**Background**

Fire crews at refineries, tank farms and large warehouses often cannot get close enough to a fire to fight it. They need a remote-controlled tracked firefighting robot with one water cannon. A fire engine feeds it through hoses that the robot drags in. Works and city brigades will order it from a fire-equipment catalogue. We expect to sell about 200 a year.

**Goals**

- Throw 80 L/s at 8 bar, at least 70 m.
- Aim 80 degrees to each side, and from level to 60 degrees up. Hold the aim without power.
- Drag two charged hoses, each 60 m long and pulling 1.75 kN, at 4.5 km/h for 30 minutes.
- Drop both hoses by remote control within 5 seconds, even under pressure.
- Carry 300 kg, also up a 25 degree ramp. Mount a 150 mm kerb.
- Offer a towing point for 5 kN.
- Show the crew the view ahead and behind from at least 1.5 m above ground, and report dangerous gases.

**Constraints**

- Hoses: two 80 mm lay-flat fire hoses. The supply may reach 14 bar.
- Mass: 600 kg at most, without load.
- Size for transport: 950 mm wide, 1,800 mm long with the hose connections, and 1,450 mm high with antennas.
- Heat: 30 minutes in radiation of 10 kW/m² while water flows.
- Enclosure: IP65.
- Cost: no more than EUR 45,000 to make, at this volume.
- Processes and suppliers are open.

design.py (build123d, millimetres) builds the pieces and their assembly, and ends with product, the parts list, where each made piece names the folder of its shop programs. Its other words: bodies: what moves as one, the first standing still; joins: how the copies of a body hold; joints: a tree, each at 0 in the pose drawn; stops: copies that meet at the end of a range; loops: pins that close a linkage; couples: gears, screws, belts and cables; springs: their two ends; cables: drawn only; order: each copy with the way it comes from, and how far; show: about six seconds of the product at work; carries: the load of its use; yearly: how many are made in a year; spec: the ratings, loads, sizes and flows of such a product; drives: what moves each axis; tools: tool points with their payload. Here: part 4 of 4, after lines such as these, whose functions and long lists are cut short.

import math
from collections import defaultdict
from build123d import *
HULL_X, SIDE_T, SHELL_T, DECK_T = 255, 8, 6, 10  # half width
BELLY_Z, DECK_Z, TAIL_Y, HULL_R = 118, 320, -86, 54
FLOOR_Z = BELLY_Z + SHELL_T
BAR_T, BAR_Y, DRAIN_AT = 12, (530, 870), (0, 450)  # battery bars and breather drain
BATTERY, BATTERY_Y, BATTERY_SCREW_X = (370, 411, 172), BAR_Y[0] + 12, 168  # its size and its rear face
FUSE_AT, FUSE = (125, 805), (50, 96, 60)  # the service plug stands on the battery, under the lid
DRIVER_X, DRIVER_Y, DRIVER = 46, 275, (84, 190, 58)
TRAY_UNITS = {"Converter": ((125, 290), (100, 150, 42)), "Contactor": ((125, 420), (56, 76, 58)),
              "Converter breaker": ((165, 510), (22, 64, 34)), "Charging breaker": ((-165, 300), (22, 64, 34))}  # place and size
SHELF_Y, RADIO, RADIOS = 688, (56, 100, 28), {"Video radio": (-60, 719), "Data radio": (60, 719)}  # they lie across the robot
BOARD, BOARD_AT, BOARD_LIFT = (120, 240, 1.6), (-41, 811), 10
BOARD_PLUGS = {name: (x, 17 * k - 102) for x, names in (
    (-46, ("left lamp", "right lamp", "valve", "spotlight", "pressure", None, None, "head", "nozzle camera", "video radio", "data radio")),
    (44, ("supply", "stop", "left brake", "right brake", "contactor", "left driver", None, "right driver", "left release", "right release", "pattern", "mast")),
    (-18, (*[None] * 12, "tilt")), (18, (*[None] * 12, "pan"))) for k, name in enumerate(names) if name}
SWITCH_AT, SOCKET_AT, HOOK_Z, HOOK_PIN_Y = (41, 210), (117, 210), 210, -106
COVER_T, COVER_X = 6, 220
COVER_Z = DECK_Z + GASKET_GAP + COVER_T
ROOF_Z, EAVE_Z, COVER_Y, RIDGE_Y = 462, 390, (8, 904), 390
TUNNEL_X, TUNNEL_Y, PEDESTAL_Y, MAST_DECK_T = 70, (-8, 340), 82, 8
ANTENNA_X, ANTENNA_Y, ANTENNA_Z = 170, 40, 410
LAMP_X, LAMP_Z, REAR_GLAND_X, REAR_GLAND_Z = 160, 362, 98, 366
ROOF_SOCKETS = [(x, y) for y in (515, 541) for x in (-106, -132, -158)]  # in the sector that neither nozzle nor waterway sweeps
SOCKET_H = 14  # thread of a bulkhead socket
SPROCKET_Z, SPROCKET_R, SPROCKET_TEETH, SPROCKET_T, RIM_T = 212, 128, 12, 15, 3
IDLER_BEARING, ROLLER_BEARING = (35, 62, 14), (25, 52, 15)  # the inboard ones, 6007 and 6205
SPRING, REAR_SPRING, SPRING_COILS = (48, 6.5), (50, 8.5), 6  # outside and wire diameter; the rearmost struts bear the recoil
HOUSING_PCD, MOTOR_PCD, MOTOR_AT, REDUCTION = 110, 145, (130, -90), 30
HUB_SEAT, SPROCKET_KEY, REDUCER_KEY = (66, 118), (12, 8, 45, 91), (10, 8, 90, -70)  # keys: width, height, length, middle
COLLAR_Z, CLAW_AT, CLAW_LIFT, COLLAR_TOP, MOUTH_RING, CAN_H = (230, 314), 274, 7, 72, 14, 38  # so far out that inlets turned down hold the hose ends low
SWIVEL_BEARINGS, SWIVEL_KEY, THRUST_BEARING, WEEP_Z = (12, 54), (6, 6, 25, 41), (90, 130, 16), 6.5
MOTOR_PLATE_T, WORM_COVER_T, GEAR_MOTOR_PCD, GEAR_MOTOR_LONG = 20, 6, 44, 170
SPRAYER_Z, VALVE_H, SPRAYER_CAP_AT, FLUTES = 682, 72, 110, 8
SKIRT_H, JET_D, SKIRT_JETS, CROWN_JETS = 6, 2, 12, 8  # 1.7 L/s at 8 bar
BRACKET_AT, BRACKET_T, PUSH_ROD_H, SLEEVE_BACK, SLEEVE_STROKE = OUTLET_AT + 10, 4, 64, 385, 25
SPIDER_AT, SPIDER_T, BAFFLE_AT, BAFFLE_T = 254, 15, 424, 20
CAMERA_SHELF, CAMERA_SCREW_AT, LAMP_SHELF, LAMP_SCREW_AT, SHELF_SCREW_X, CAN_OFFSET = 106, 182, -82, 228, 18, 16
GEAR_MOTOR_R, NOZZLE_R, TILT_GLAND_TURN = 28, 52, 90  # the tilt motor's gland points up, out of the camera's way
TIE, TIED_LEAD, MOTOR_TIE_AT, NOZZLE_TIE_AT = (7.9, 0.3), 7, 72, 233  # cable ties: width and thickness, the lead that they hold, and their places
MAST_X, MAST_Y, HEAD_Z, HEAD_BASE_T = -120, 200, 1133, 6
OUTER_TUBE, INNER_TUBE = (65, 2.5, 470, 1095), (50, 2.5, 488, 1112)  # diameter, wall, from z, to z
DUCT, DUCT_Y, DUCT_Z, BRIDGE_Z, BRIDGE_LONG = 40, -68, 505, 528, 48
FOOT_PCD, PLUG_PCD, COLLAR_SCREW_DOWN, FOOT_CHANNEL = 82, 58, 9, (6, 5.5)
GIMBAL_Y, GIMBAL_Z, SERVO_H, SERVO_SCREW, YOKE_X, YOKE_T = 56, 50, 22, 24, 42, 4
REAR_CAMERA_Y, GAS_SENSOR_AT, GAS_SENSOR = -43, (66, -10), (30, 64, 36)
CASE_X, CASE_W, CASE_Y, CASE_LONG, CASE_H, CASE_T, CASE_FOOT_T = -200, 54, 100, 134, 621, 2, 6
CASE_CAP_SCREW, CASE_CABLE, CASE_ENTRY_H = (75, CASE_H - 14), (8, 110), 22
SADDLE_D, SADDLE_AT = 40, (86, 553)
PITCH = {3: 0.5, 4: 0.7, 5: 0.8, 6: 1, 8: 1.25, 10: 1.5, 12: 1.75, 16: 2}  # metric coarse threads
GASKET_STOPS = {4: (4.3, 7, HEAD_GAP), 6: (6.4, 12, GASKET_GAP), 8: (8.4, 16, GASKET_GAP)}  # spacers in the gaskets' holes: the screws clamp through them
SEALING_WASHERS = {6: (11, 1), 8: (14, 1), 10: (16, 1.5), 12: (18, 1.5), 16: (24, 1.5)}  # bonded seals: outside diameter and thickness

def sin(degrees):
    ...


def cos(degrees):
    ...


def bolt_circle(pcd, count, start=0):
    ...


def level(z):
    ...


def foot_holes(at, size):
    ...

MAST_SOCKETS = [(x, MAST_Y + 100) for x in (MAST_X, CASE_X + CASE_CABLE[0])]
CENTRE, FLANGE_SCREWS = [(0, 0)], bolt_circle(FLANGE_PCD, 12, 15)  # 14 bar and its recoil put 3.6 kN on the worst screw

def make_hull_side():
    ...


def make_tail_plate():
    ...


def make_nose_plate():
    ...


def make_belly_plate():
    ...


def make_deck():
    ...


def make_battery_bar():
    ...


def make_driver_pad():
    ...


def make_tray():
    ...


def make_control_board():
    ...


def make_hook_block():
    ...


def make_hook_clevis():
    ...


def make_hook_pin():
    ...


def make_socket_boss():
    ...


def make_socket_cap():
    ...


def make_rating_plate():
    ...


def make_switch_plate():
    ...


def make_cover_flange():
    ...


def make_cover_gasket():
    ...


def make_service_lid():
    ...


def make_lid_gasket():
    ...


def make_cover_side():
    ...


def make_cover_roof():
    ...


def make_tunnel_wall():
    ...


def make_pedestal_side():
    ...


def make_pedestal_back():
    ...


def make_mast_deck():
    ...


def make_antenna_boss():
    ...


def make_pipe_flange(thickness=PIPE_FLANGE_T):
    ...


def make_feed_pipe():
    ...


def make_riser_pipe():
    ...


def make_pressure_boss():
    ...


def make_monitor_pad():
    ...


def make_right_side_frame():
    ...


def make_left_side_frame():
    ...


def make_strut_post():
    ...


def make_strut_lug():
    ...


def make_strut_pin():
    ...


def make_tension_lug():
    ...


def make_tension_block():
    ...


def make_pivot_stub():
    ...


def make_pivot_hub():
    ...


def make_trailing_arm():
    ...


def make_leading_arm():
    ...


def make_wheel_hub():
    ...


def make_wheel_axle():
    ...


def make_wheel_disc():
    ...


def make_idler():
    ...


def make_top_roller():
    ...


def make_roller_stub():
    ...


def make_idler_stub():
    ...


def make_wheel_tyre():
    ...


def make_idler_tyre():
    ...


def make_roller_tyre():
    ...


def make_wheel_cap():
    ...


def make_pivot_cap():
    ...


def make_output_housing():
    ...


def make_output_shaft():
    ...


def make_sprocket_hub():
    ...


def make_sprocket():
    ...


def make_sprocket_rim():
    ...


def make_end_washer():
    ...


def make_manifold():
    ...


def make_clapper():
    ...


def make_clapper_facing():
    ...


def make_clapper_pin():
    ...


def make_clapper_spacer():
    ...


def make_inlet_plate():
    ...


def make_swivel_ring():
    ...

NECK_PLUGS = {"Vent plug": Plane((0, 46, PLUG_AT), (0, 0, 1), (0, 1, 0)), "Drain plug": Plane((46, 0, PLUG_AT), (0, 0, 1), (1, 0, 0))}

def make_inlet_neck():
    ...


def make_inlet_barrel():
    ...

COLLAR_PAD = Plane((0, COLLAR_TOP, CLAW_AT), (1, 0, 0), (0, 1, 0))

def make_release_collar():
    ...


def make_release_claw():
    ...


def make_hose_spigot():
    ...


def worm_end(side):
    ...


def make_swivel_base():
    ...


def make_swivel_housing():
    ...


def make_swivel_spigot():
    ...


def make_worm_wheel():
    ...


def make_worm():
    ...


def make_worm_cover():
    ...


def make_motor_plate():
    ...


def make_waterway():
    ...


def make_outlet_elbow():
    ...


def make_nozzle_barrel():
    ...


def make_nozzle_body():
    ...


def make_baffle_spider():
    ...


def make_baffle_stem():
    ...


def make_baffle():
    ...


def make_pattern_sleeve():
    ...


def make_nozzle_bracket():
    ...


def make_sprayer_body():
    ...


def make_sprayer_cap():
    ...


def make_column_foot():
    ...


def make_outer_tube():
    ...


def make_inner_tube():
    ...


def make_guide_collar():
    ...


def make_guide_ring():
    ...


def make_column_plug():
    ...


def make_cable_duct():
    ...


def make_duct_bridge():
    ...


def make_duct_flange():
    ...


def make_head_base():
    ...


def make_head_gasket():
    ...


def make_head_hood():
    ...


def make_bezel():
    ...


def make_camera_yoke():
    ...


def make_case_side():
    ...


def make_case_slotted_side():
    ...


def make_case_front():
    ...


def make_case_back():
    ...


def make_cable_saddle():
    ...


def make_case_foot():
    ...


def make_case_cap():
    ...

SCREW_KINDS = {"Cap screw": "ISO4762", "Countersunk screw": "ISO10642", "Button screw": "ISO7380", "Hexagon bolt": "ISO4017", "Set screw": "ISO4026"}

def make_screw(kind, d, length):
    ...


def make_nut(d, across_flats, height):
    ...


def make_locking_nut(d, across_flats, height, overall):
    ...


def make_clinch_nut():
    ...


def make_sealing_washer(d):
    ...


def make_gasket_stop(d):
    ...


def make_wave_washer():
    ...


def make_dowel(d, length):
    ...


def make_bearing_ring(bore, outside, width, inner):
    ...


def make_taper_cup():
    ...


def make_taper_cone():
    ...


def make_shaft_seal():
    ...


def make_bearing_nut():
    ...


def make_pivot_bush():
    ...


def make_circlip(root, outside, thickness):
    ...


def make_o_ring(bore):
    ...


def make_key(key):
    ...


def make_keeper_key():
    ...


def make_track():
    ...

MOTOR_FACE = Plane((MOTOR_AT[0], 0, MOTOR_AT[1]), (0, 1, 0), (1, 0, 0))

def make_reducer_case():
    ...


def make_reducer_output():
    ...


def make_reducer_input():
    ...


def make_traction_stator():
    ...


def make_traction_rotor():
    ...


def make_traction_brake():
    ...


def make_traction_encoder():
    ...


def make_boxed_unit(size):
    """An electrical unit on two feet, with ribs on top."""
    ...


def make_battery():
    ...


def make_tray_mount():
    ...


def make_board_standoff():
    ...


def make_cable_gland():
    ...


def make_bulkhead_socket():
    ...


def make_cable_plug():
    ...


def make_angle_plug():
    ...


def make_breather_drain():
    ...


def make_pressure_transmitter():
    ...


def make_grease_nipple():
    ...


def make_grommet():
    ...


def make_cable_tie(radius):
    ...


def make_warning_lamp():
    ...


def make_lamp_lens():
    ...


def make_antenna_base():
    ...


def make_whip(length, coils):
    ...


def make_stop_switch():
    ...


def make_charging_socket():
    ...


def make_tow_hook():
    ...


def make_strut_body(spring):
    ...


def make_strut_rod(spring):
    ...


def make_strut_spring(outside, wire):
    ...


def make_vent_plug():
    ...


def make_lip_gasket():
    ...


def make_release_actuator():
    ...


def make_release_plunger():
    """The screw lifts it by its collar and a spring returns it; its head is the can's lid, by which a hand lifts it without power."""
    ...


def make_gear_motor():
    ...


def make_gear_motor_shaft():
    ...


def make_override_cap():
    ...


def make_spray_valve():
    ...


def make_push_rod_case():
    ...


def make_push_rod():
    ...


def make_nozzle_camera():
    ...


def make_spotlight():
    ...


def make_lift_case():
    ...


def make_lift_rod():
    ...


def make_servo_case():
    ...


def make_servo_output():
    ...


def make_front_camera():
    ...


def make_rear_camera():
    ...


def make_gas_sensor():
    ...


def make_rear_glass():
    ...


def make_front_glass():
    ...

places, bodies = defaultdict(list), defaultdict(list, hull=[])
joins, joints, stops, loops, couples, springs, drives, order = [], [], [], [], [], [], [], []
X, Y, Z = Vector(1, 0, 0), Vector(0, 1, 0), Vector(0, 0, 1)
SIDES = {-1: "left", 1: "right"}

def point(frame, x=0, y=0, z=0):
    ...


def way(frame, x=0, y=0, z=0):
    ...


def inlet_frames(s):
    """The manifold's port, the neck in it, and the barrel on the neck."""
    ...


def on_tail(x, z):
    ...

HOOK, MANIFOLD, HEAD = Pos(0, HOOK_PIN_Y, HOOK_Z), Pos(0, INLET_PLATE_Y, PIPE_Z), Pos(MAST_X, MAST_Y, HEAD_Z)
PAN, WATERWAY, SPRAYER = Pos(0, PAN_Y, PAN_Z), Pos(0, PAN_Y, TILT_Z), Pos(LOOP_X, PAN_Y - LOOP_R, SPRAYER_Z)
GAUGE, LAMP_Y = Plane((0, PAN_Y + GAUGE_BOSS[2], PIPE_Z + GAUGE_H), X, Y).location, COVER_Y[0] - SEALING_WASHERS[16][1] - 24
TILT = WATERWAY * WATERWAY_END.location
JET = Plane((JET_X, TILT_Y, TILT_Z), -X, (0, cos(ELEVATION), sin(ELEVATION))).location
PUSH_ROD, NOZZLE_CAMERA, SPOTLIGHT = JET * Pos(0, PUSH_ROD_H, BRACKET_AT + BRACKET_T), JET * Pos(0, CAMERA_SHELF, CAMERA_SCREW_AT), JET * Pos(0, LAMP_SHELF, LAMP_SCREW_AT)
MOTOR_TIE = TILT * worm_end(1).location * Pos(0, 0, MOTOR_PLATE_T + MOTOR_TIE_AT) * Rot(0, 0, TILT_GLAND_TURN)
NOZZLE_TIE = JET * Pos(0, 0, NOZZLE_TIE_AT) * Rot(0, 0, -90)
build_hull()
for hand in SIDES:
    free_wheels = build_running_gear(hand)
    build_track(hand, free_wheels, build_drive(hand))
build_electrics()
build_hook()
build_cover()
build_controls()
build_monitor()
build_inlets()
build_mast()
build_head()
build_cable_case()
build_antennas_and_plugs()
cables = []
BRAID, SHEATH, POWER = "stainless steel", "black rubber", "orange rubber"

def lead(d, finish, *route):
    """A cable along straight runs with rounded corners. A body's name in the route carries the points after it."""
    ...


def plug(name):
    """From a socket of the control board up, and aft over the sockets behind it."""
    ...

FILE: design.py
def over_roof(number, z):
    x, y = ROOF_SOCKETS[number]
    return (x, y, ROOF_Z - COVER_T + SOCKET_H + 28), (x, y, z)


def over_tray(name, y):
    """From the board along the left of the feed pipe, each cable in its own lane."""
    x = BOARD_PLUGS[name][1] * 0.6 - 76
    return *plug(name), (x, 660, 368), (x, y, 368)


def under_tray(name, y, z):
    *run, above = over_tray(name, y)
    return *run, above, (above[0], y, z)


def wire_hull():
    face, top, lid = BATTERY_Y, FLOOR_Z + BAR_T + DRIVER[2], FLOOR_Z + BAR_T + BATTERY[2]
    x, y = FUSE_AT[0], FUSE_AT[1] - FUSE[1] / 2 + 12
    lead(9, POWER, (x + 14, 640, lid), (x + 14, 670, lid + 10), (x + 14, y, lid + 10))  # battery + to the service plug
    lead(9, POWER, (x - 14, y, lid + 10), (x - 14, 660, lid + 10), (x - 14, 600, 356), (x - 14, 446, 356))  # service plug to contactor
    lead(5, POWER, (135, 446, 356), (135, 520, 356), (154, 520, 356))  # the contactor's live stud to the breaker
    lead(5, POWER, (165, 490, 356), (165, 353, 356))  # breaker to converter
    lead(5, SHEATH, (10, face, 290), (10, 300, 290), (54, 270, 310), (54, 270, 356), (75, 270, 356))  # converter to battery -
    lead(8, SHEATH, *under_tray("supply", 250, 314), (30, 250, 314), (58, 250, 349), (75, 250, 349))
    lead(4, SHEATH, *under_tray("contactor", 380, 322), (55, 380, 322), (55, 380, 366), (75, 402, 375), (97, 402, 375))
    x, z = SWITCH_AT
    lead(6.5, SHEATH, *under_tray("stop", 220, 302), (0, 100, 300), (x - 4, 20, z), (x - 4, TAIL_Y + 40, z))
    lead(4, SHEATH, (75, 235, 356), (54, 235, 356), (54, 235, 300), (54, 100, 300), (x + 4, 20, z), (x + 4, TAIL_Y + 40, z))  # the converter's remote input
    x, z = SOCKET_AT
    lead(8, POWER, (x, TAIL_Y + 5, z), (x - 14, -65, z), (50, -65, z + 26), (50, 80, 250), (-60, 200, 262), (-120, 290, 300), (-120, 290, 356), (-154, 290, 356))  # charging socket to breaker
    lead(8, POWER, (-154, 312, 356), (-120, 312, 356), (-120, 312, 294), (-120, face, 294))  # breaker to battery
    for s, name in SIDES.items():
        x, motor_x = s * DRIVER_X, s * (HULL_X + MOTOR_AT[1])
        lead(9, POWER, (97, 428 + 8 * s, 378), (62, 428 + 8 * s, 378), (28, 428 + 8 * s, 330), (x, 400 + 4 * s, 240), (x, 400 + 4 * s, 172), (x, 358, 172))  # contactor to driver
        lead(9, SHEATH, (x + s * 22, face, 172), (x + s * 22, 358, 172))  # driver to battery -
        lead(15, POWER, (x + s * 10, 295, top - 4), (x + s * 10, 295, 280), (motor_x - s * 20, 295, 280))  # phases
        lead(5, SHEATH, (x + s * 30, 335, top - 4), (x + s * 30, 335, SPROCKET_Z + 2), (x + s * 30, 380, SPROCKET_Z), (motor_x - s * 30, 380, SPROCKET_Z))  # encoder
        lead(4, SHEATH, *under_tray(f"{name} driver", 232, 296), (s * 16, 215, 262), (s * 16, 215, top - 4))
        lead(4, SHEATH, *under_tray(f"{name} brake", 345, 304), (motor_x, 345, 304), (motor_x, 345, SPROCKET_Z + 63))
        lead(4, SHEATH, *plug(f"{name} lamp"), (s * 206, 665, LAMP_Z), (s * 206, 130, LAMP_Z), (s * LAMP_X, 70, LAMP_Z), (s * LAMP_X, LAMP_Y + 38, LAMP_Z))
        barrel = inlet_frames(s)[2]
        pad = barrel * COLLAR_PAD.location
        lead(7, BRAID, *plug(f"{name} release"), (s * 197, 650, 372), (s * 197, 165, 372), (s * REAR_GLAND_X, 90, REAR_GLAND_Z), (s * REAR_GLAND_X, -60, REAR_GLAND_Z),
             (s * 135, -110, 325), f"{name} inlet", point(barrel, s * 70, -70, 90), point(barrel, s * 85, 40, 70), point(pad, y=205, z=28), point(pad, y=46, z=28))
    for s, (name, (x, y)) in zip(SIDES, RADIOS.items()):
        lead(5, SHEATH, (x + s * 25, y - RADIO[0] / 2, 350), (x + s * 25, 672, 350), (s * 205, 640, 388), (s * 205, 200, 385), (s * ANTENNA_X, ANTENNA_Y, 366),
             (s * ANTENNA_X, ANTENNA_Y, ANTENNA_Z - 10))  # coaxial
        lead(4, SHEATH, *plug(name.lower())[:2], (x - s * 32, y, 392), (x - s * 32, y, COVER_Z + RADIO[2]))
    lead(4, SHEATH, *plug("pressure")[:2], (0, 770, 402), point(GAUGE, z=75), point(GAUGE, z=45))
    for name, (x, y) in zip(("pan", "valve", "nozzle camera", "tilt", "spotlight", "pattern"), ROOF_SOCKETS):
        z = 400 + (y - ROOF_SOCKETS[0][1]) / 3
        lead(7, SHEATH, *plug(name), (x, 650, z), (x, y, z), (x, y, ROOF_Z - COVER_T - 14))
    for name, (x, y) in zip(("mast", "head"), MAST_SOCKETS):
        lead(6, SHEATH, *plug(name), (x, 650, 392), (x, y, 392), (x, y, ROOF_Z - MAST_DECK_T - 14))


def wire_monitor():
    """The leads rise from the roof in loops that are long enough for both ends of pan and tilt."""
    def motor_gland(frame, out, turn=0):
        return point(frame * worm_end(1).location * Rot(0, 0, turn), y=33 + out, z=MOTOR_PLATE_T + GEAR_MOTOR_LONG - 20)

    def under_tie(tie, radius, *stations):
        return [point(tie, y=radius + TIED_LEAD / 2 + lift, z=along) for along, lift in stations]

    lead(7, BRAID, *over_roof(0, 555), (-40, 490, 556), (60, 480, 552), (175, 490, 550), motor_gland(PAN, 28), motor_gland(PAN, 0))
    lead(7, BRAID, *over_roof(1, 645), "pan", (-65, 450, 655), (20, 445, 572), point(SPRAYER, 0, -86, -115), point(SPRAYER, 0, -86, -49))
    lead(TIED_LEAD, BRAID, *over_roof(3, 640), "pan", (0, 570, 695), (125, 575, 705), *under_tie(MOTOR_TIE, GEAR_MOTOR_R, (-110, 14), (-30, 0), (22, 0), (37, 31)),
         motor_gland(TILT, 30, TILT_GLAND_TURN), motor_gland(TILT, 0, TILT_GLAND_TURN))
    lead(7, BRAID, *over_roof(2, 620), "pan", (-40, 535, 675), (90, 540, 720), "tilt", point(NOZZLE_CAMERA, -CAN_OFFSET, 54, -200), point(NOZZLE_CAMERA, -CAN_OFFSET, 54, -116))
    lead(7, BRAID, *over_roof(4, 630), "pan", (-125, 660, 682), "tilt", point(JET, 110, -50, 50), point(SPOTLIGHT, 0, -36, -120), point(SPOTLIGHT, 0, -36, -56))
    lead(TIED_LEAD, BRAID, *over_roof(5, 695), "pan", (-135, 625, 735), "tilt", *under_tie(NOZZLE_TIE, NOZZLE_R, (-165, 30), (-24, 0), (24, 0), (90, 30)),
         point(JET, 130, 30, 465), point(PUSH_ROD, 0, 26, 290), point(PUSH_ROD, 0, 26, 211))


def wire_mast():
    y, z, channel = MAST_SOCKETS[0][1] - 24, ROOF_Z - MAST_DECK_T + SOCKET_H + 17, ROOF_Z + FOOT_CHANNEL[1] / 2
    lead(4.5, SHEATH, (MAST_X, y, z), (MAST_X, y - 9, z), (MAST_X, y - 19, channel), (MAST_X, MAST_Y + 15, channel), (MAST_X, MAST_Y, channel), (MAST_X, MAST_Y, ROOF_Z + 23))
    x, rise, duct, top = MAST_SOCKETS[1][0], CASE_Y + CASE_CABLE[1], MAST_Y + DUCT_Y, ROOF_Z + CASE_FOOT_T + SADDLE_AT[1] + SADDLE_D / 2 + 4
    entry = ROOF_Z + CASE_FOOT_T + CASE_ENTRY_H
    lead(7, SHEATH, (x, y, z), (x, y - 25, entry), (x, y - 36, entry), (x, rise + 22, entry), (x, rise, entry), (x, rise, top), (x, rise - SADDLE_D - 8, top),
         "mast", (CASE_X - 8, duct, BRIDGE_Z), (MAST_X, duct, BRIDGE_Z), point(HEAD, 0, DUCT_Y, 0), point(HEAD, 0, DUCT_Y, 14), point(HEAD, 0, REAR_CAMERA_Y - 7, 24))
    lead(3, SHEATH, "mast", point(HEAD, 10, REAR_CAMERA_Y + 7, 16), point(HEAD, 10, -14, 16), point(HEAD, GAS_SENSOR_AT[0] - 15, -14, 16))
    lead(3, SHEATH, "mast", point(HEAD, 0, REAR_CAMERA_Y + 7, 10), point(HEAD, 0, GIMBAL_Y - 18, 10))
    for body, u, v in (("camera pan", -34, 18), ("camera tilt", 0, 20)):
        lead(3, SHEATH, "mast", point(HEAD, u / 3, REAR_CAMERA_Y + 7, 30), point(HEAD, u / 3, -26, 30), point(HEAD, u / 2, -22, 80), body, point(HEAD, u, 4, 80),
             point(HEAD, u, 6, GIMBAL_Z), point(HEAD, u, GIMBAL_Y - v, GIMBAL_Z))


wire_hull()
wire_monitor()
wire_mast()
cap = on_tail(*SOCKET_AT)
lead(2.5, BRAID, point(cap, 0, -4, 36), point(cap, 0, -70, 36), point(cap, 0, -70, 4), point(cap, 0, -42, 4))  # keeper of the socket's cap; a chain


def copies(piece, shape):
    return [place * shape for place in places[piece]]

if __name__ == "__main__":
    assembly = Compound(children=[
        *copies("Belly plate", make_belly_plate()),  # Belly plate
        *copies("Battery bar", make_battery_bar()),  # Battery bar
        *copies("Driver pad", make_driver_pad()),  # Driver pad
        *copies("Tail plate", make_tail_plate()),  # Tail plate
        *copies("Nose plate", make_nose_plate()),  # Nose plate
        *copies("Hull side", make_hull_side()),  # Hull side
        *copies("Deck", make_deck()),  # Deck
        *copies("Hook block", make_hook_block()),  # Hook block
        *copies("Socket boss", make_socket_boss()),  # Socket boss
        *copies("Breather drain", make_breather_drain()),  # Breather drain
        *copies("Left side frame", make_left_side_frame()),  # Left side frame
        *copies("Strut post", make_strut_post()),  # Strut post
        *copies("Strut lug", make_strut_lug()),  # Strut lug
        *copies("Tension lug", make_tension_lug()),  # Tension lug
        *copies("Frame dowel", make_dowel(10, 20)),  # Frame dowel
        *copies("Pivot stub", make_pivot_stub()),  # Pivot stub
        *copies("O-ring 44", make_o_ring(44)),  # O-ring 44
        *copies("Leading arm", make_leading_arm()),  # Leading arm
        *copies("Pivot hub", make_pivot_hub()),  # Pivot hub
        *copies("Pivot bush", make_pivot_bush()),  # Pivot bush
        *copies("Wheel hub", make_wheel_hub()),  # Wheel hub
        *copies("Wheel axle", make_wheel_axle()),  # Wheel axle
        *copies("Bearing 6004 inner", make_bearing_ring(20, 42, 12, inner=True)),  # Bearing 6004 inner
        *copies("Bearing 6004 outer", make_bearing_ring(20, 42, 12, inner=False)),  # Bearing 6004 outer
        *copies("Strut body", make_strut_body(SPRING)),  # Strut body
        *copies("Strut rod", make_strut_rod(SPRING)),  # Strut rod
        *copies("Strut spring", make_strut_spring(*SPRING)),  # Strut spring
        *copies("Rear strut body", make_strut_body(REAR_SPRING)),  # Rear strut body
        *copies("Rear strut rod", make_strut_rod(REAR_SPRING)),  # Rear strut rod
        *copies("Rear strut spring", make_strut_spring(*REAR_SPRING)),  # Rear strut spring
        *copies("Wheel disc", make_wheel_disc()),  # Wheel disc
        *copies("Wheel tyre", make_wheel_tyre()),  # Wheel tyre
        *copies("Wheel cap", make_wheel_cap()),  # Wheel cap
        *copies("Strut pin", make_strut_pin()),  # Strut pin
        *copies("Circlip 10", make_circlip(9.6, 14, 1)),  # Circlip 10
        *copies("Circlip 30", make_circlip(28.6, 36, 1.5)),  # Circlip 30
        *copies("Pivot cap", make_pivot_cap()),  # Pivot cap
        *copies("Trailing arm", make_trailing_arm()),  # Trailing arm
        *copies("Roller stub", make_roller_stub()),  # Roller stub
        *copies("Top roller", make_top_roller()),  # Top roller
        *copies("Roller tyre", make_roller_tyre()),  # Roller tyre
        *copies("Bearing 6205 inner", make_bearing_ring(*ROLLER_BEARING, inner=True)),  # Bearing 6205 inner
        *copies("Bearing 6205 outer", make_bearing_ring(*ROLLER_BEARING, inner=False)),  # Bearing 6205 outer
        *copies("Circlip 20", make_circlip(19, 25, 1.2)),  # Circlip 20
        *copies("Idler stub", make_idler_stub()),  # Idler stub
        *copies("Tension block", make_tension_block()),  # Tension block
        *copies("Thin nut M12", make_nut(12, 18, 6)),  # Thin nut M12
        *copies("Idler", make_idler()),  # Idler
        *copies("Idler tyre", make_idler_tyre()),  # Idler tyre
        *copies("Bearing 6007 inner", make_bearing_ring(*IDLER_BEARING, inner=True)),  # Bearing 6007 inner
        *copies("Bearing 6007 outer", make_bearing_ring(*IDLER_BEARING, inner=False)),  # Bearing 6007 outer
        *copies("Sealing washer M12", make_sealing_washer(12)),  # Sealing washer M12
        *copies("Output housing", make_output_housing()),  # Output housing
        *copies("Output shaft", make_output_shaft()),  # Output shaft
        *copies("Taper bearing cup", make_taper_cup()),  # Taper bearing cup
        *copies("Taper bearing cone", make_taper_cone()),  # Taper bearing cone
        *copies("Shaft seal", make_shaft_seal()),  # Shaft seal
        *copies("Bearing nut", make_bearing_nut()),  # Bearing nut
        *copies("O-ring 125", make_o_ring(125)),  # O-ring 125
        *copies("Reducer key", make_key(REDUCER_KEY)),  # Reducer key
        *copies("Sprocket key", make_key(SPROCKET_KEY)),  # Sprocket key
        *copies("Reducer case", make_reducer_case()),  # Reducer case
        *copies("Reducer output", make_reducer_output()),  # Reducer output
        *copies("Reducer input", make_reducer_input()),  # Reducer input
        *copies("Traction stator", make_traction_stator()),  # Traction stator
        *copies("Traction rotor", make_traction_rotor()),  # Traction rotor
        *copies("Traction brake", make_traction_brake()),  # Traction brake
        *copies("Traction encoder", make_traction_encoder()),  # Traction encoder
        *copies("Sealing washer M10", make_sealing_washer(10)),  # Sealing washer M10
        *copies("Sprocket hub", make_sprocket_hub()),  # Sprocket hub
        *copies("Sprocket", make_sprocket()),  # Sprocket
        *copies("Sprocket rim", make_sprocket_rim()),  # Sprocket rim
        *copies("End washer", make_end_washer()),  # End washer
        *copies("Track", make_track()),  # Track
        *copies("Right side frame", make_right_side_frame()),  # Right side frame
        *copies("Traction driver", make_boxed_unit(DRIVER)),  # Traction driver
        *copies("Battery", make_battery()),  # Battery
        *copies("Stop switch", make_stop_switch()),  # Stop switch
        *copies("Lock nut M22", make_nut(22, 27, 4)),  # Lock nut M22
        *copies("Charging socket", make_charging_socket()),  # Charging socket
        *copies("Socket cap", make_socket_cap()),  # Socket cap
        *copies("Rating plate", make_rating_plate()),  # Rating plate
        *copies("Switch plate", make_switch_plate()),  # Switch plate
        *copies("Tray mount", make_tray_mount()),  # Tray mount
        *copies("Tray", make_tray()),  # Tray
        *copies("Clinch nut", make_clinch_nut()),  # Clinch nut
        *copies("Locking nut M6", make_locking_nut(6, 10, 5.2, 7)),  # Locking nut M6
        *copies("Converter", make_boxed_unit(TRAY_UNITS["Converter"][1])),  # Converter
        *copies("Contactor", make_boxed_unit(TRAY_UNITS["Contactor"][1])),  # Contactor
        *copies("Main fuse", make_boxed_unit(FUSE)),  # Main fuse
        *copies("Converter breaker", make_boxed_unit(TRAY_UNITS["Converter breaker"][1])),  # Converter breaker
        *copies("Charging breaker", make_boxed_unit(TRAY_UNITS["Charging breaker"][1])),  # Charging breaker
        *copies("Hook clevis", make_hook_clevis()),  # Hook clevis
        *copies("Tow hook", make_tow_hook()),  # Tow hook
        *copies("Locking nut M12", make_locking_nut(12, 18, 10.8, 14.4)),  # Locking nut M12
        *copies("Hook pin", make_hook_pin()),  # Hook pin
        *copies("Wave washer", make_wave_washer()),  # Wave washer
        *copies("Locking nut M10", make_locking_nut(10, 16, 8.4, 11.4)),  # Locking nut M10
        *copies("Cover flange", make_cover_flange()),  # Cover flange
        *copies("Cover roof", make_cover_roof()),  # Cover roof
        *copies("Cover side", make_cover_side()),  # Cover side
        *copies("Monitor pad", make_monitor_pad()),  # Monitor pad
        *copies("Feed pipe", make_feed_pipe()),  # Feed pipe
        *copies("Riser pipe", make_riser_pipe()),  # Riser pipe
        *copies("Pressure boss", make_pressure_boss()),  # Pressure boss
        *copies("Pressure transmitter", make_pressure_transmitter()),  # Pressure transmitter
        *copies("Pipe flange", make_pipe_flange()),  # Pipe flange
        *copies("Tunnel wall", make_tunnel_wall()),  # Tunnel wall
        *copies("Pedestal back", make_pedestal_back()),  # Pedestal back
        *copies("Pedestal side", make_pedestal_side()),  # Pedestal side
        *copies("Mast deck", make_mast_deck()),  # Mast deck
        *copies("Antenna boss", make_antenna_boss()),  # Antenna boss
        *copies("Cable gland", make_cable_gland()),  # Cable gland
        *copies("Bulkhead socket", make_bulkhead_socket()),  # Bulkhead socket
        *copies("Cable plug", make_cable_plug()),  # Cable plug
        *copies("Angle plug", make_angle_plug()),  # Angle plug
        *copies("Motor cable tie", make_cable_tie(GEAR_MOTOR_R)),  # Motor cable tie
        *copies("Nozzle cable tie", make_cable_tie(NOZZLE_R)),  # Nozzle cable tie
        *copies("Warning lamp", make_warning_lamp()),  # Warning lamp
        *copies("Lamp lens", make_lamp_lens()),  # Lamp lens
        *copies("Sealing washer M16", make_sealing_washer(16)),  # Sealing washer M16
        *copies("Lock nut M16", make_nut(16, 19, 4)),  # Lock nut M16
        *copies("O-ring 85", make_o_ring(85)),  # O-ring 85
        *copies("Swivel base", make_swivel_base()),  # Swivel base
        *copies("Waterway", make_waterway()),  # Waterway
        *copies("Swivel spigot", make_swivel_spigot()),  # Swivel spigot
        *copies("Swivel housing", make_swivel_housing()),  # Swivel housing
        *copies("Grease nipple", make_grease_nipple()),  # Grease nipple
        *copies("Bearing 9016 inner", make_bearing_ring(*THRUST_BEARING, inner=True)),  # Bearing 9016 inner
        *copies("Bearing 9016 outer", make_bearing_ring(*THRUST_BEARING, inner=False)),  # Bearing 9016 outer
        *copies("Bearing 61818 inner", make_bearing_ring(90, 115, 13, inner=True)),  # Bearing 61818 inner
        *copies("Bearing 61818 outer", make_bearing_ring(90, 115, 13, inner=False)),  # Bearing 61818 outer
        *copies("Wheel key", make_key(SWIVEL_KEY)),  # Wheel key
        *copies("Worm wheel", make_worm_wheel()),  # Worm wheel
        *copies("Circlip 90", make_circlip(86.5, 97.5, 3)),  # Circlip 90
        *copies("Worm", make_worm()),  # Worm
        *copies("Worm cover", make_worm_cover()),  # Worm cover
        *copies("Override cap", make_override_cap()),  # Override cap
        *copies("Gear motor", make_gear_motor()),  # Gear motor
        *copies("Gear motor shaft", make_gear_motor_shaft()),  # Gear motor shaft
        *copies("Motor plate", make_motor_plate()),  # Motor plate
        *copies("Sealing washer M8", make_sealing_washer(8)),  # Sealing washer M8
        *copies("Cover gasket", make_cover_gasket()),  # Cover gasket
        *copies("Gasket stop M8", make_gasket_stop(8)),  # Gasket stop M8
        *copies("Board standoff", make_board_standoff()),  # Board standoff
        *copies("Control board", make_control_board()),  # Control board
        *copies("Video radio", make_boxed_unit(RADIO)),  # Video radio
        *copies("Data radio", make_boxed_unit(RADIO)),  # Data radio
        *copies("Lid gasket", make_lid_gasket()),  # Lid gasket
        *copies("Gasket stop M6", make_gasket_stop(6)),  # Gasket stop M6
        *copies("Service lid", make_service_lid()),  # Service lid
        *copies("Sealing washer M6", make_sealing_washer(6)),  # Sealing washer M6
        *copies("Outlet elbow", make_outlet_elbow()),  # Outlet elbow
        *copies("Nozzle barrel", make_nozzle_barrel()),  # Nozzle barrel
        *copies("Nozzle bracket", make_nozzle_bracket()),  # Nozzle bracket
        *copies("Push rod case", make_push_rod_case()),  # Push rod case
        *copies("Push rod", make_push_rod()),  # Push rod
        *copies("Nozzle camera", make_nozzle_camera()),  # Nozzle camera
        *copies("Spotlight", make_spotlight()),  # Spotlight
        *copies("Baffle spider", make_baffle_spider()),  # Baffle spider
        *copies("Baffle stem", make_baffle_stem()),  # Baffle stem
        *copies("Nozzle body", make_nozzle_body()),  # Nozzle body
        *copies("Baffle", make_baffle()),  # Baffle
        *copies("O-ring 91", make_o_ring(91)),  # O-ring 91
        *copies("Pattern sleeve", make_pattern_sleeve()),  # Pattern sleeve
        *copies("Spray valve", make_spray_valve()),  # Spray valve
        *copies("Sprayer body", make_sprayer_body()),  # Sprayer body
        *copies("Sprayer cap", make_sprayer_cap()),  # Sprayer cap
        *copies("Manifold", make_manifold()),  # Manifold
        *copies("Clapper", make_clapper()),  # Clapper
        *copies("Clapper facing", make_clapper_facing()),  # Clapper facing
        *copies("Clapper pin", make_clapper_pin()),  # Clapper pin
        *copies("Clapper spacer", make_clapper_spacer()),  # Clapper spacer
        *copies("Inlet plate", make_inlet_plate()),  # Inlet plate
        *copies("Inlet neck", make_inlet_neck()),  # Inlet neck
        *copies("Inlet barrel", make_inlet_barrel()),  # Inlet barrel
        *copies("Vent plug", make_vent_plug()),  # Vent plug
        *copies("Drain plug", make_vent_plug()),  # Drain plug
        *copies("Swivel ring", make_swivel_ring()),  # Swivel ring
        *copies("O-ring 79", make_o_ring(79)),  # O-ring 79
        *copies("O-ring 82", make_o_ring(82)),  # O-ring 82
        *copies("Lip gasket", make_lip_gasket()),  # Lip gasket
        *copies("Release collar", make_release_collar()),  # Release collar
        *copies("Release actuator", make_release_actuator()),  # Release actuator
        *copies("Release plunger", make_release_plunger()),  # Release plunger
        *copies("Release claw", make_release_claw()),  # Release claw
        *copies("Keeper key", make_keeper_key()),  # Keeper key
        *copies("Hose spigot", make_hose_spigot()),  # Hose spigot
        *copies("Column foot", make_column_foot()),  # Column foot
        *copies("Outer tube", make_outer_tube()),  # Outer tube
        *copies("Lift case", make_lift_case()),  # Lift case
        *copies("Lift rod", make_lift_rod()),  # Lift rod
        *copies("Inner tube", make_inner_tube()),  # Inner tube
        *copies("Column plug", make_column_plug()),  # Column plug
        *copies("Guide collar", make_guide_collar()),  # Guide collar
        *copies("O-ring 49.5", make_o_ring(49.5)),  # O-ring 49.5
        *copies("Guide ring", make_guide_ring()),  # Guide ring
        *copies("Cable duct", make_cable_duct()),  # Cable duct
        *copies("Duct bridge", make_duct_bridge()),  # Duct bridge
        *copies("Duct flange", make_duct_flange()),  # Duct flange
        *copies("Head base", make_head_base()),  # Head base
        *copies("Grommet", make_grommet()),  # Grommet
        *copies("Servo case", make_servo_case()),  # Servo case
        *copies("Servo output", make_servo_output()),  # Servo output
        *copies("Camera yoke", make_camera_yoke()),  # Camera yoke
        *copies("Front camera", make_front_camera()),  # Front camera
        *copies("Rear camera", make_rear_camera()),  # Rear camera
        *copies("Gas sensor", make_gas_sensor()),  # Gas sensor
        *copies("O-ring 10", make_o_ring(10)),  # O-ring 10
        *copies("Head gasket", make_head_gasket()),  # Head gasket
        *copies("Gasket stop M4", make_gasket_stop(4)),  # Gasket stop M4
        *copies("Head hood", make_head_hood()),  # Head hood
        *copies("Bezel", make_bezel()),  # Bezel
        *copies("Rear glass", make_rear_glass()),  # Rear glass
        *copies("Front glass", make_front_glass()),  # Front glass
        *copies("Case foot", make_case_foot()),  # Case foot
        *copies("Case front", make_case_front()),  # Case front
        *copies("Case side", make_case_side()),  # Case side
        *copies("Cable saddle", make_cable_saddle()),  # Cable saddle
        *copies("Case slotted side", make_case_slotted_side()),  # Case slotted side
        *copies("Case back", make_case_back()),  # Case back
        *copies("Case cap", make_case_cap()),  # Case cap
        *copies("Video antenna base", make_antenna_base()),  # Video antenna base
        *copies("Video whip", make_whip(700, (223, 500))),  # Video whip
        *copies("Data antenna base", make_antenna_base()),  # Data antenna base
        *copies("Data whip", make_whip(900, (447,))),  # Data whip
        *copies("Button screw M4x8", make_screw("Button screw", 4, 8)),  # Button screw M4x8
        *copies("Button screw M4x10", make_screw("Button screw", 4, 10)),  # Button screw M4x10
        *copies("Button screw M4x16", make_screw("Button screw", 4, 16)),  # Button screw M4x16
        *copies("Cap screw M3x6", make_screw("Cap screw", 3, 6)),  # Cap screw M3x6
        *copies("Cap screw M3x10", make_screw("Cap screw", 3, 10)),  # Cap screw M3x10
        *copies("Cap screw M3x45", make_screw("Cap screw", 3, 45)),  # Cap screw M3x45
        *copies("Cap screw M4x8", make_screw("Cap screw", 4, 8)),  # Cap screw M4x8
        *copies("Cap screw M4x10", make_screw("Cap screw", 4, 10)),  # Cap screw M4x10
        *copies("Cap screw M4x12", make_screw("Cap screw", 4, 12)),  # Cap screw M4x12
        *copies("Cap screw M5x12", make_screw("Cap screw", 5, 12)),  # Cap screw M5x12
        *copies("Cap screw M5x16", make_screw("Cap screw", 5, 16)),  # Cap screw M5x16
        *copies("Cap screw M5x25", make_screw("Cap screw", 5, 25)),  # Cap screw M5x25
        *copies("Cap screw M5x30", make_screw("Cap screw", 5, 30)),  # Cap screw M5x30
        *copies("Cap screw M6x16", make_screw("Cap screw", 6, 16)),  # Cap screw M6x16
        *copies("Cap screw M6x20", make_screw("Cap screw", 6, 20)),  # Cap screw M6x20
        *copies("Cap screw M8x10", make_screw("Cap screw", 8, 10)),  # Cap screw M8x10
        *copies("Cap screw M8x16", make_screw("Cap screw", 8, 16)),  # Cap screw M8x16
        *copies("Cap screw M8x20", make_screw("Cap screw", 8, 20)),  # Cap screw M8x20
        *copies("Cap screw M8x25", make_screw("Cap screw", 8, 25)),  # Cap screw M8x25
        *copies("Cap screw M8x40", make_screw("Cap screw", 8, 40)),  # Cap screw M8x40
        *copies("Cap screw M10x35", make_screw("Cap screw", 10, 35)),  # Cap screw M10x35
        *copies("Cap screw M10x50", make_screw("Cap screw", 10, 50)),  # Cap screw M10x50
        *copies("Cap screw M12x20", make_screw("Cap screw", 12, 20)),  # Cap screw M12x20
        *copies("Cap screw M12x60", make_screw("Cap screw", 12, 60)),  # Cap screw M12x60
        *copies("Countersunk screw M4x12", make_screw("Countersunk screw", 4, 12)),  # Countersunk screw M4x12
        *copies("Countersunk screw M5x30", make_screw("Countersunk screw", 5, 30)),  # Countersunk screw M5x30
        *copies("Countersunk screw M6x20", make_screw("Countersunk screw", 6, 20)),  # Countersunk screw M6x20
        *copies("Countersunk screw M12x30", make_screw("Countersunk screw", 12, 30)),  # Countersunk screw M12x30
        *copies("Hexagon bolt M12x55", make_screw("Hexagon bolt", 12, 55)),  # Hexagon bolt M12x55
        *copies("Hexagon bolt M16x30", make_screw("Hexagon bolt", 16, 30)),  # Hexagon bolt M16x30
        *copies("Set screw M8x8", make_screw("Set screw", 8, 8)),  # Set screw M8x8
        *copies("Set screw M8x12", make_screw("Set screw", 8, 12)),  # Set screw M8x12
        *copies("Set screw M10x12", make_screw("Set screw", 10, 12)),  # Set screw M10x12
    ])


def made(material, finish, *names):
    return {name: {"folder": name.lower().replace(" ", "_"), "material": material, "finish": finish} for name in names}


def bought(sold_as, material, finish, grams, **words):
    """grams: the mass of each piece of the unit, by name."""
    return {name: {"bought": sold_as, "material": material, "finish": finish, "grams": mass, **words} for name, mass in grams.items()}


def threads(plane, points, d, depth, pitch=None, male=False):
    return [{"male": male, "d": d, "pitch": pitch or PITCH[d], "from": plane.from_local_coords(p), "to": plane.from_local_coords((*p, -depth))} for p in points]


CHAMPAGNE, BLACK, RED, GREY, ANODISED = "#c2ab8e paint", "#1c1c1e paint", "#c81e28 paint", "#3a3b3f paint", "black anodised"
pieces = {
    **made("mild steel S235", CHAMPAGNE, "Belly plate", "Battery bar", "Driver pad", "Nose plate", "Hull side", "Deck", "Cover flange", "Cover roof", "Cover side", "Tunnel wall",
           "Pedestal back", "Pedestal side", "Mast deck", "Antenna boss", "Service lid"),
    **made("structural steel S355", CHAMPAGNE, "Tail plate"),
    **made("stainless steel 304", CHAMPAGNE, "Monitor pad", "Pipe flange"),
    **made("structural steel S355", BLACK, "Left side frame", "Right side frame", "Strut post", "Strut lug", "Tension lug", "Tension block", "Trailing arm", "Leading arm", "Pivot hub", "Wheel hub", "Output housing",
           "Sprocket hub", "Sprocket rim"),
    **made("wear steel 450 HB", BLACK, "Sprocket"),
    **made("mild steel S235", "#55565a paint", "Wheel cap", "Pivot cap", "End washer"),
    **made("alloy steel 42CrMo4", "zinc steel", "Pivot stub", "Roller stub", "Idler stub", "Wheel axle", "Output shaft", "Strut pin"),
    **made("stainless steel 304", "stainless steel", "Hook block", "Hook clevis", "Hook pin", "Socket boss", "Socket cap", "Rating plate", "Switch plate", "Feed pipe", "Riser pipe", "Pressure boss", "Swivel ring",
           "Baffle spider", "Baffle stem", "Clapper pin", "Camera yoke"),
    **made("case-hardening steel 16MnCr5", "blackened steel", "Worm"),
    **made("alloy steel 42CrMo4", "blackened steel", "Worm wheel"),
    **made("aluminium 6061-T6", ANODISED, "Wheel disc", "Idler", "Top roller", "Clapper", "Inlet neck", "Inlet barrel", "Hose spigot", "Nozzle barrel", "Nozzle body", "Baffle", "Pattern sleeve",
           "Sprayer body", "Sprayer cap", "Swivel spigot", "Motor plate", "Inner tube", "Column plug"),
    **made("aluminium 7075-T6", ANODISED, "Inlet plate"),
    **made("aluminium 6061-T6", "aluminium", "Release collar", "Bezel"),
    **made("aluminium 6061-T6", RED, "Swivel base", "Swivel housing", "Worm cover"),
    **made("aluminium 6061-T6", GREY, "Column foot", "Outer tube", "Cable duct", "Duct bridge", "Duct flange", "Head base"),
    **made("aluminium A356", RED, "Manifold", "Waterway", "Outlet elbow"),
    **made("aluminium A356", GREY, "Head hood"),
    **made("aluminium 5052-H32", "aluminium", "Tray"),
    **made("mild steel S235", GREY, "Case foot", "Case front", "Case side", "Case slotted side", "Case back", "Case cap", "Cable saddle"),
    **made("structural steel S355", GREY, "Nozzle bracket"),
    **made("phosphor bronze", "bronze", "Clapper spacer", "Release claw", "Guide ring"),
    **made("phosphor bronze", GREY, "Guide collar"),
    **made("rubber CR", "black rubber", "Wheel tyre", "Idler tyre", "Roller tyre", "Clapper facing"),
    **made("foam", "black rubber", "Cover gasket", "Lid gasket", "Head gasket"),
    **made("FR4", "green", "Control board"),
    **bought("rubber track 150 x 72 x 40, steel cords, flame-retardant and antistatic", "rubber", "black rubber", {"Track": 27000}),
    **bought("right-angle bevel planetary reducer 30:1, 300 N m rated, 600 peak, hollow shaft 35", "steel", "grey paint", {"Reducer case": 16000, "Reducer output": 1650, "Reducer input": 1250}),
    **bought("brushless motor 64 V 3 kW 3000 rpm, frame 130, with 24 V spring brake 20 N m and encoder", "steel", "black paint",
             {"Traction stator": 8200, "Traction rotor": 4000, "Traction brake": 3000, "Traction encoder": 200}),
    **bought("taper roller bearing 32008, 40 x 68 x 19", "bearing steel 100Cr6", "ground steel", {"Taper bearing cup": 89, "Taper bearing cone": 181}),
    **bought("sealed crossed roller bearing 9016, 90 x 130 x 16, solid rings", "bearing steel 100Cr6", "ground steel", {"Bearing 9016 inner": 220, "Bearing 9016 outer": 530}),
    **bought("sealed ball bearing 61818-2RS, 90 x 115 x 13", "bearing steel 100Cr6", "ground steel", {"Bearing 61818 inner": 110, "Bearing 61818 outer": 170}),
    **bought("sealed ball bearing 6004-2RS C3, 20 x 42 x 12", "bearing steel 100Cr6", "ground steel", {"Bearing 6004 inner": 22, "Bearing 6004 outer": 47}),
    **bought("sealed ball bearing 6205-2RS C3, 25 x 52 x 15", "bearing steel 100Cr6", "ground steel", {"Bearing 6205 inner": 42, "Bearing 6205 outer": 87}),
    **bought("sealed ball bearing 6007-2RS C3, 35 x 62 x 14", "bearing steel 100Cr6", "ground steel", {"Bearing 6007 inner": 53, "Bearing 6007 outer": 102}),
    **bought("rotary shaft seal 50 x 72 x 8, type AS, FKM", "rubber FKM", "black rubber", {"Shaft seal": 36}),
    **bought("bearing lock nut KM8, M40 x 1.5", "steel", "steel", {"Bearing nut": 85}),
    **bought("flanged sintered bush 30 x 38 x 20, flange 46 x 4", "sintered bronze", "bronze", {"Pivot bush": 70}),
    **bought("parallel key DIN 6885 A 10 x 8 x 90", "steel C45", "steel", {"Reducer key": 55}),
    **bought("parallel key DIN 6885 A 12 x 8 x 45", "steel C45", "steel", {"Sprocket key": 32}),
    **bought("parallel key DIN 6885 A 6 x 6 x 25", "steel C45", "steel", {"Wheel key": 7}),
    **bought("parallel key DIN 6885 B 8 x 7 x 63", "stainless steel 316", "stainless steel", {"Keeper key": 28}),
    **bought("lip gasket for fire hose couplings, 66 x 82 x 10", "rubber EPDM", "black rubber", {"Lip gasket": 15}),
    **{f"Circlip {d}": {"bought": f"shaft circlip DIN 471 {d} x {t}", "material": "spring steel", "finish": "blackened spring steel", "grams": grams}
       for d, t, grams in ((10, 1, 0.4), (20, 1.2, 1.4), (30, 1.5, 3.2), (90, 3, 40))},
    **{f"O-ring {bore}": {"bought": f"ORING {bore}x3", "material": "rubber EPDM"} for bore in (10, 49.5, 79, 82)},
    **{f"O-ring {bore}": {"bought": f"ORING {bore}x3", "material": "rubber NBR"} for bore in (44, 85, 91, 125)},  # these meet oil or grease
    **{f"Sealing washer M{d}": {"bought": f"bonded seal M{d}, {d + 0.7} x {outside} x {t}, nitrile", "material": "stainless steel 316", "finish": "stainless steel", "grams": grams}
       for (d, (outside, t)), grams in zip(SEALING_WASHERS.items(), (0.4, 0.6, 1.1, 1.3, 2.2))},
    **bought("coil-over shock absorber 145 long, stroke 24, spring 46 N/mm, free length 99", "steel", "blackened steel", {"Strut body": 480, "Strut rod": 210, "Strut spring": 205}),
    **bought("coil-over shock absorber 145 long, stroke 24, spring 150 N/mm, free length 92", "steel", "blackened steel", {"Rear strut body": 485, "Rear strut rod": 215, "Rear strut spring": 335}),
    "Wave washer": {"bought": "DIN137 M12", "material": "stainless spring steel 301", "finish": "stainless steel"},
    **bought("lithium battery 64 V 73.5 Ah with BMS, protection and thermistors, steel case", "steel", "blue paint", {"Battery": 48000}),
    **bought("brushless traction driver 64 V, 60 A rated, 120 A peak, CAN, with thermal cut-back", "aluminium", "aluminium", {"Traction driver": 1300}),
    **bought("DC-DC converter 64 V to 24 V, 30 A, with remote input", "aluminium", "aluminium", {"Converter": 1000}),
    **bought("contactor 80 V 250 A with precharge, 24 V coil", "PBT-GF30 V0", "black plastic", {"Contactor": 430}),
    **bought("manual service disconnect 80 V with a time-lag fuse of 160 A in its plug", "PBT-GF30 V0", "orange plastic", {"Main fuse": 330}),
    **bought("self-resetting circuit breaker 15 A 80 V", "PBT-GF30 V0", "black plastic", {"Converter breaker": 40}),
    **bought("self-resetting circuit breaker 32 A 80 V", "PBT-GF30 V0", "black plastic", {"Charging breaker": 40}),
    **bought("data radio 24 V 5 W", "aluminium", "aluminium", {"Data radio": 220}),
    **bought("video transmitter 24 V 12 W, three inputs", "aluminium", "aluminium", {"Video radio": 240}),
    **bought("gas sensor module CH4, CO, H2S, O2, temperature, 24 V 2 W", "PBT-GF30", "grey plastic", {"Gas sensor": 90}),
    **bought("rubber buffer mount 20 x 15 M6, two studs", "steel and rubber", "black rubber", {"Tray mount": 18}),
    **bought("hexagon standoff M3 x 10, male-female", "brass", "nickel-plated", {"Board standoff": 2}),
    **bought("flameproof cable gland M16 x 1.5, cable 5 to 9 mm, IP68", "brass", "nickel-plated", {"Cable gland": 22}),
    **bought("bulkhead socket M12 with lead, rear mount, thread M16 x 1.5, IP68", "brass", "nickel-plated", {"Bulkhead socket": 24}),
    **bought("moulded cable plug M12, straight, IP68", "brass", "nickel-plated", {"Cable plug": 20}),
    **bought("moulded cable plug M12, angled, IP68", "brass", "nickel-plated", {"Angle plug": 24}),
    **bought("stainless ball-lock cable tie 7.9 x 300", "stainless steel 316", "stainless steel", {"Motor cable tie": 5}),
    **bought("stainless ball-lock cable tie 7.9 x 400", "stainless steel 316", "stainless steel", {"Nozzle cable tie": 7}),
    **bought("flameproof breather drain M16 x 1.5, IP66", "stainless steel 316", "stainless steel", {"Breather drain": 18}),
    **bought("pressure transmitter 0 to 25 bar, 24 V, 4 to 20 mA, M12 x 1.5 with sealing ring", "stainless steel 316", "stainless steel", {"Pressure transmitter": 80}),
    **bought("stainless cone lubricator M6, straight", "stainless steel 304", "stainless steel", {"Grease nipple": 3}),
    **bought("red warning lamp 24 V 3 W, flameproof, stud M16 x 1.5", "stainless steel 304", "stainless steel", {"Warning lamp": 300, "Lamp lens": 30}),
    **bought("lock nut M16 x 1.5", "brass", "nickel-plated", {"Lock nut M16": 4}),
    **bought("lock nut M22 x 1", "brass", "nickel-plated", {"Lock nut M22": 8}),
    **bought("rotary switch 22 mm, off / stop / run, two poles, 80 V 16 A, flameproof", "stainless steel 304", "stainless steel", {"Stop switch": 110}),
    **bought("charging socket 80 V 30 A, M30 x 1.5", "brass", "nickel-plated", {"Charging socket": 90}),
    **bought("forged shank hook 1 t with safety latch, M12", "stainless steel 316", "stainless steel", {"Tow hook": 420}),
    **bought("whip antenna 1.4 GHz, stud M16 x 1.5", "stainless steel 304", "steel", {"Video antenna base": 140, "Video whip": 90}),
    **bought("whip antenna 433 MHz, stud M16 x 1.5", "stainless steel 304", "steel", {"Data antenna base": 140, "Data whip": 90}),
    **bought("flameproof geared screw actuator 24 V 30 W, 2500 N, 2 mm/s, stroke 7, end switches, spring return, hand knob", "stainless steel 304", "aluminium",
             {"Release actuator": 560, "Release plunger": 70}),
    **bought("planetary servo gear motor 56 mm, 24 V 75 W, 60 rpm, 8 N m, 13 peak, built-in CAN drive and multi-turn absolute encoder, IP67", "steel", "black paint",
             {"Gear motor": 1850, "Gear motor shaft": 30}),
    **bought("rubber grommet for a 20 mm hole, cable 8 mm", "rubber EPDM", "black rubber", {"Grommet": 3}),
    **bought("collared screw plug M12 with sealing ring", "stainless steel 304", "stainless steel", {"Vent plug": 35}),
    **bought("collared screw plug M12 with sealing ring, black", "stainless steel 304", "blackened steel", {"Drain plug": 35}),
    **bought("rubber dust cap for a 31 mm hole", "rubber EPDM", "black rubber", {"Override cap": 12}),
    **bought("flameproof solenoid valve 24 V 8 W, 16 bar, M20 x 1.5, normally shut", "stainless steel 304", "stainless steel", {"Spray valve": 950}),
    **bought("electric linear actuator 24 V 15 W, 500 N, 5 mm/s, stroke 25, end switches", "aluminium", "grey paint", {"Push rod case": 480, "Push rod": 70}),
    **bought("tubular linear actuator 24 V 40 W, 500 N, 20 mm/s, stroke 500, self-locking, end switches", "aluminium", "aluminium", {"Lift case": 1500, "Lift rod": 520}),
    **bought("flameproof camera 24 V 5 W, stainless can", "stainless steel 304", "stainless steel", {"Nozzle camera": 2100}),
    **bought("flameproof LED spotlight 24 V 20 W", "aluminium", "dark grey paint", {"Spotlight": 750}),
    **bought("worm-geared servo actuator 24 V 3 W, 1 N m, with encoder", "aluminium", "black paint", {"Servo case": 55, "Servo output": 10}),
    **bought("visible and thermal camera module 24 V 4 W", "aluminium", "black paint", {"Front camera": 130}),
    **bought("camera module 24 V 2 W", "aluminium", "black paint", {"Rear camera": 110}),
    **bought("toughened glass disc 54 x 5", "glass", "clear", {"Rear glass": 29}),
    **bought("window pane 101 x 55 x 4, multispectral zinc sulphide glass", "glass", "clear", {"Front glass": 89}),
    "Frame dowel": {"bought": "ISO2338 10x20"},
    "Locking nut M10": {"bought": "ISO7040 M10", "material": "stainless steel 316", "finish": "stainless steel"},
    "Thin nut M12": {"bought": "ISO4035 M12"}, "Locking nut M12": {"bought": "ISO7040 M12", "material": "stainless steel 316"}, "Locking nut M6": {"bought": "ISO7040 M6"},
    "Clinch nut": {"bought": "CLINCH M4"},
    **{f"Gasket stop M{d}": {"bought": f"spacer {bore} x {outside} x {height}", "material": "stainless steel 316", "finish": "stainless steel", "grams": grams}
       for (d, (bore, outside, height)), grams in zip(GASKET_STOPS.items(), (0.4, 2.6, 4.6))},
    # the screws are A4-80, with a locking and sealing coat on the thread (DIN 267-28)
    **{name: {"bought": f"{SCREW_KINDS[kind]} {size}", "material": "stainless steel 316", "finish": "stainless steel"}
       for name in places for kind, _, size in [name.rpartition(" ")] if kind in SCREW_KINDS},
}
for name, finish in {"Lamp lens": "#e0303a plastic", "Video antenna base": "#3a3b3f plastic", "Data antenna base": "#3a3b3f plastic"}.items():
    pieces[name]["finish"] = finish
for name, cut in {
    "Reducer case": threads(level(-SIDE_T), bolt_circle(HOUSING_PCD, 4, 45), 10, 20) + threads(MOTOR_FACE, bolt_circle(MOTOR_PCD, 4, 45), 8, 18),
    "Bearing nut": threads(level(9), CENTRE, 40, 9, 1.5),
    "Output shaft": threads(level(-8), CENTRE, 40, 11, 1.5, True),
    "Tray mount": threads(level(0), CENTRE, 6, 10, male=True) + threads(level(26), CENTRE, 6, 11, male=True),
    "Board standoff": threads(level(0), CENTRE, 3, 4, male=True) + threads(level(BOARD_LIFT), CENTRE, 3, 6),
    "Cable gland": threads(level(0), CENTRE, 16, 6, 1.5, True),
    "Bulkhead socket": threads(level(SOCKET_H), CENTRE, 16, SOCKET_H, 1.5, True) + threads(level(SOCKET_H), CENTRE, 12, 9, 1),
    **{piece: threads(level(0), CENTRE, 12, 8, 1, True) for piece in ("Cable plug", "Angle plug")},
    "Breather drain": threads(level(0), CENTRE, 16, SHELL_T, 1.5, True),
    "Pressure transmitter": threads(level(0), CENTRE, 12, 11, 1.5, True),
    "Grease nipple": threads(level(0), CENTRE, 6, 5.5, male=True),
    "Battery": threads(level(BATTERY[2]), foot_holes(FUSE_AT, FUSE), 4, 8),
    "Hook pin": threads(level(-31.9), CENTRE, 10, 12.1, male=True),
    "Warning lamp": threads(Plane.ZX.offset(38), CENTRE, 16, 14, 1.5, True),
    "Lock nut M16": threads(level(4), CENTRE, 16, 4, 1.5),
    "Stop switch": threads(level(0), CENTRE, 22, 16, 1, True),
    "Lock nut M22": threads(level(4), CENTRE, 22, 4, 1),
    "Charging socket": threads(level(8), CENTRE, 30, 13, 1.5, True),
    "Socket boss": threads(level(24), CENTRE, 48, 13, 1.5, True) + threads(level(8), CENTRE, 30, 14, 1.5),
    "Socket cap": threads(level(23), CENTRE, 48, 11, 1.5),
    "Tow hook": threads(Plane.YZ, CENTRE, 12, 30, male=True),
    "Video antenna base": threads(level(0), CENTRE, 16, 10, 1.5, True),
    "Data antenna base": threads(level(0), CENTRE, 16, 10, 1.5, True),
    "Inlet barrel": threads(level(COLLAR_Z[0] + 18), CENTRE, 85, 14, 2, True),
    "Release collar": threads(level(COLLAR_Z[0] + 18), CENTRE, 85, 14, 2),
    **{plug: threads(level(0), CENTRE, 12, 11, male=True) for plug in NECK_PLUGS},
    "Release plunger": threads(level(-12), CENTRE, 5, 8, male=True),
    "Gear motor": threads(level(10), bolt_circle(GEAR_MOTOR_PCD, 4), 5, 10),
    "Spray valve": threads(level(0), CENTRE, 20, 12, 1.5, True) + threads(level(VALVE_H), CENTRE, 20, 15, 1.5),
    "Sprayer body": threads(level(-3), CENTRE, 20, 10, 1.5, True) + threads(level(SPRAYER_CAP_AT + SKIRT_H + 11), CENTRE, 36, 8, 1.5, True),
    "Sprayer cap": threads(level(16), CENTRE, 36, 10, 1.5),
    "Nozzle barrel": threads(level(248), CENTRE, 90, 20, 2, True),
    "Nozzle body": threads(level(248), CENTRE, 90, 18, 2),
    "Push rod case": threads(level(12), CENTRE, 4, 12),
    "Push rod": threads(level(SLEEVE_BACK - BRACKET_AT - BRACKET_T), CENTRE, 5, 12),
    "Nozzle camera": threads(Plane.XZ, bolt_circle(2 * SHELF_SCREW_X, 2), 5, 10),
    "Spotlight": threads(Plane.XZ.offset(10), bolt_circle(2 * SHELF_SCREW_X, 2), 5, 10),
    "Lift case": threads(level(10), bolt_circle(26, 2), 5, 10),
    "Lift rod": threads(level(INNER_TUBE[3] - 15 - ROOF_Z - 23), CENTRE, 8, 16),
    "Servo output": threads(level(0), bolt_circle(14, 2, 90), 3, 8),
}.items():
    pieces[name]["threads"] = cut

product = {
    "name": "Tracked firefighting robot",
    "yearly": 200,
    "pieces": pieces, "bodies": bodies, "joins": joins, "joints": joints, "stops": stops, "loops": loops, "couples": couples, "springs": springs,
    "drives": drives, "cables": cables, "order": order,
    "tools": [{"on": "Baffle-1", "at": point(JET, z=BAFFLE_AT + BAFFLE_T), "payload_kg": 2},  # the water in the nozzle
              {"on": "Cover roof-1", "at": (0, RIDGE_Y + 30, ROOF_Z), "payload_kg": 300}],
    "carries": [{"on": ["Cover roof-1"], "newtons": 2950}],
    "spec": {"grams": 520000, "volts": 64, "watts": 6000, "ip": 65,  # mass, power and IP number are estimates
             # the jet is rated at 8 bar and recoils with 3.1 kN; waterway and monitor bear 14 bar and its 5.6 kN, at the elevation that the recoil guard then keeps
             "loads": [{"on": "Nozzle body-1", "newtons": 3100, "way": way(JET, z=-1)}, {"on": "Outlet elbow-1", "newtons": 5600, "way": (0, -cos(40), -sin(40))},
                       {"on": "Hook block-1", "newtons": 5000, "way": -Y},
                       *[{"on": f"Hose spigot-{k}", "newtons": 1750, "way": way(inlet_frames(s)[2], z=1)} for k, s in enumerate(SIDES, 1)], {"in": "Waterway-1", "bar": 14}],
             "flows": [{"of": "water", "bar": 14, "in": point(inlet_frames(s)[2], z=355), "out": point(JET, y=42, z=BAFFLE_AT + 16), "bore": 7}
                       for s in SIDES]},  # the bore is the width of the nozzle's ring gap; the pipes before it are 62 or more
    "show": [{"move": {"left track": 180, "right track": 180}, "seconds": 1.5},
             {"move": {"mast": 400, "camera pan": 25, "camera tilt": -15}, "seconds": 1.2},
             {"move": {"pan": 55, "tilt": 30, "pattern": SLEEVE_STROKE}, "seconds": 1.2},
             {"move": {"pan": -55, "tilt": -15, "pattern": 0, "camera pan": -25}, "seconds": 1.5},
             {"move": {"left release": CLAW_LIFT, "right release": CLAW_LIFT}, "seconds": 0.3},
             {"move": {"left hose": 80, "right hose": 80}, "seconds": 0.6}],
}
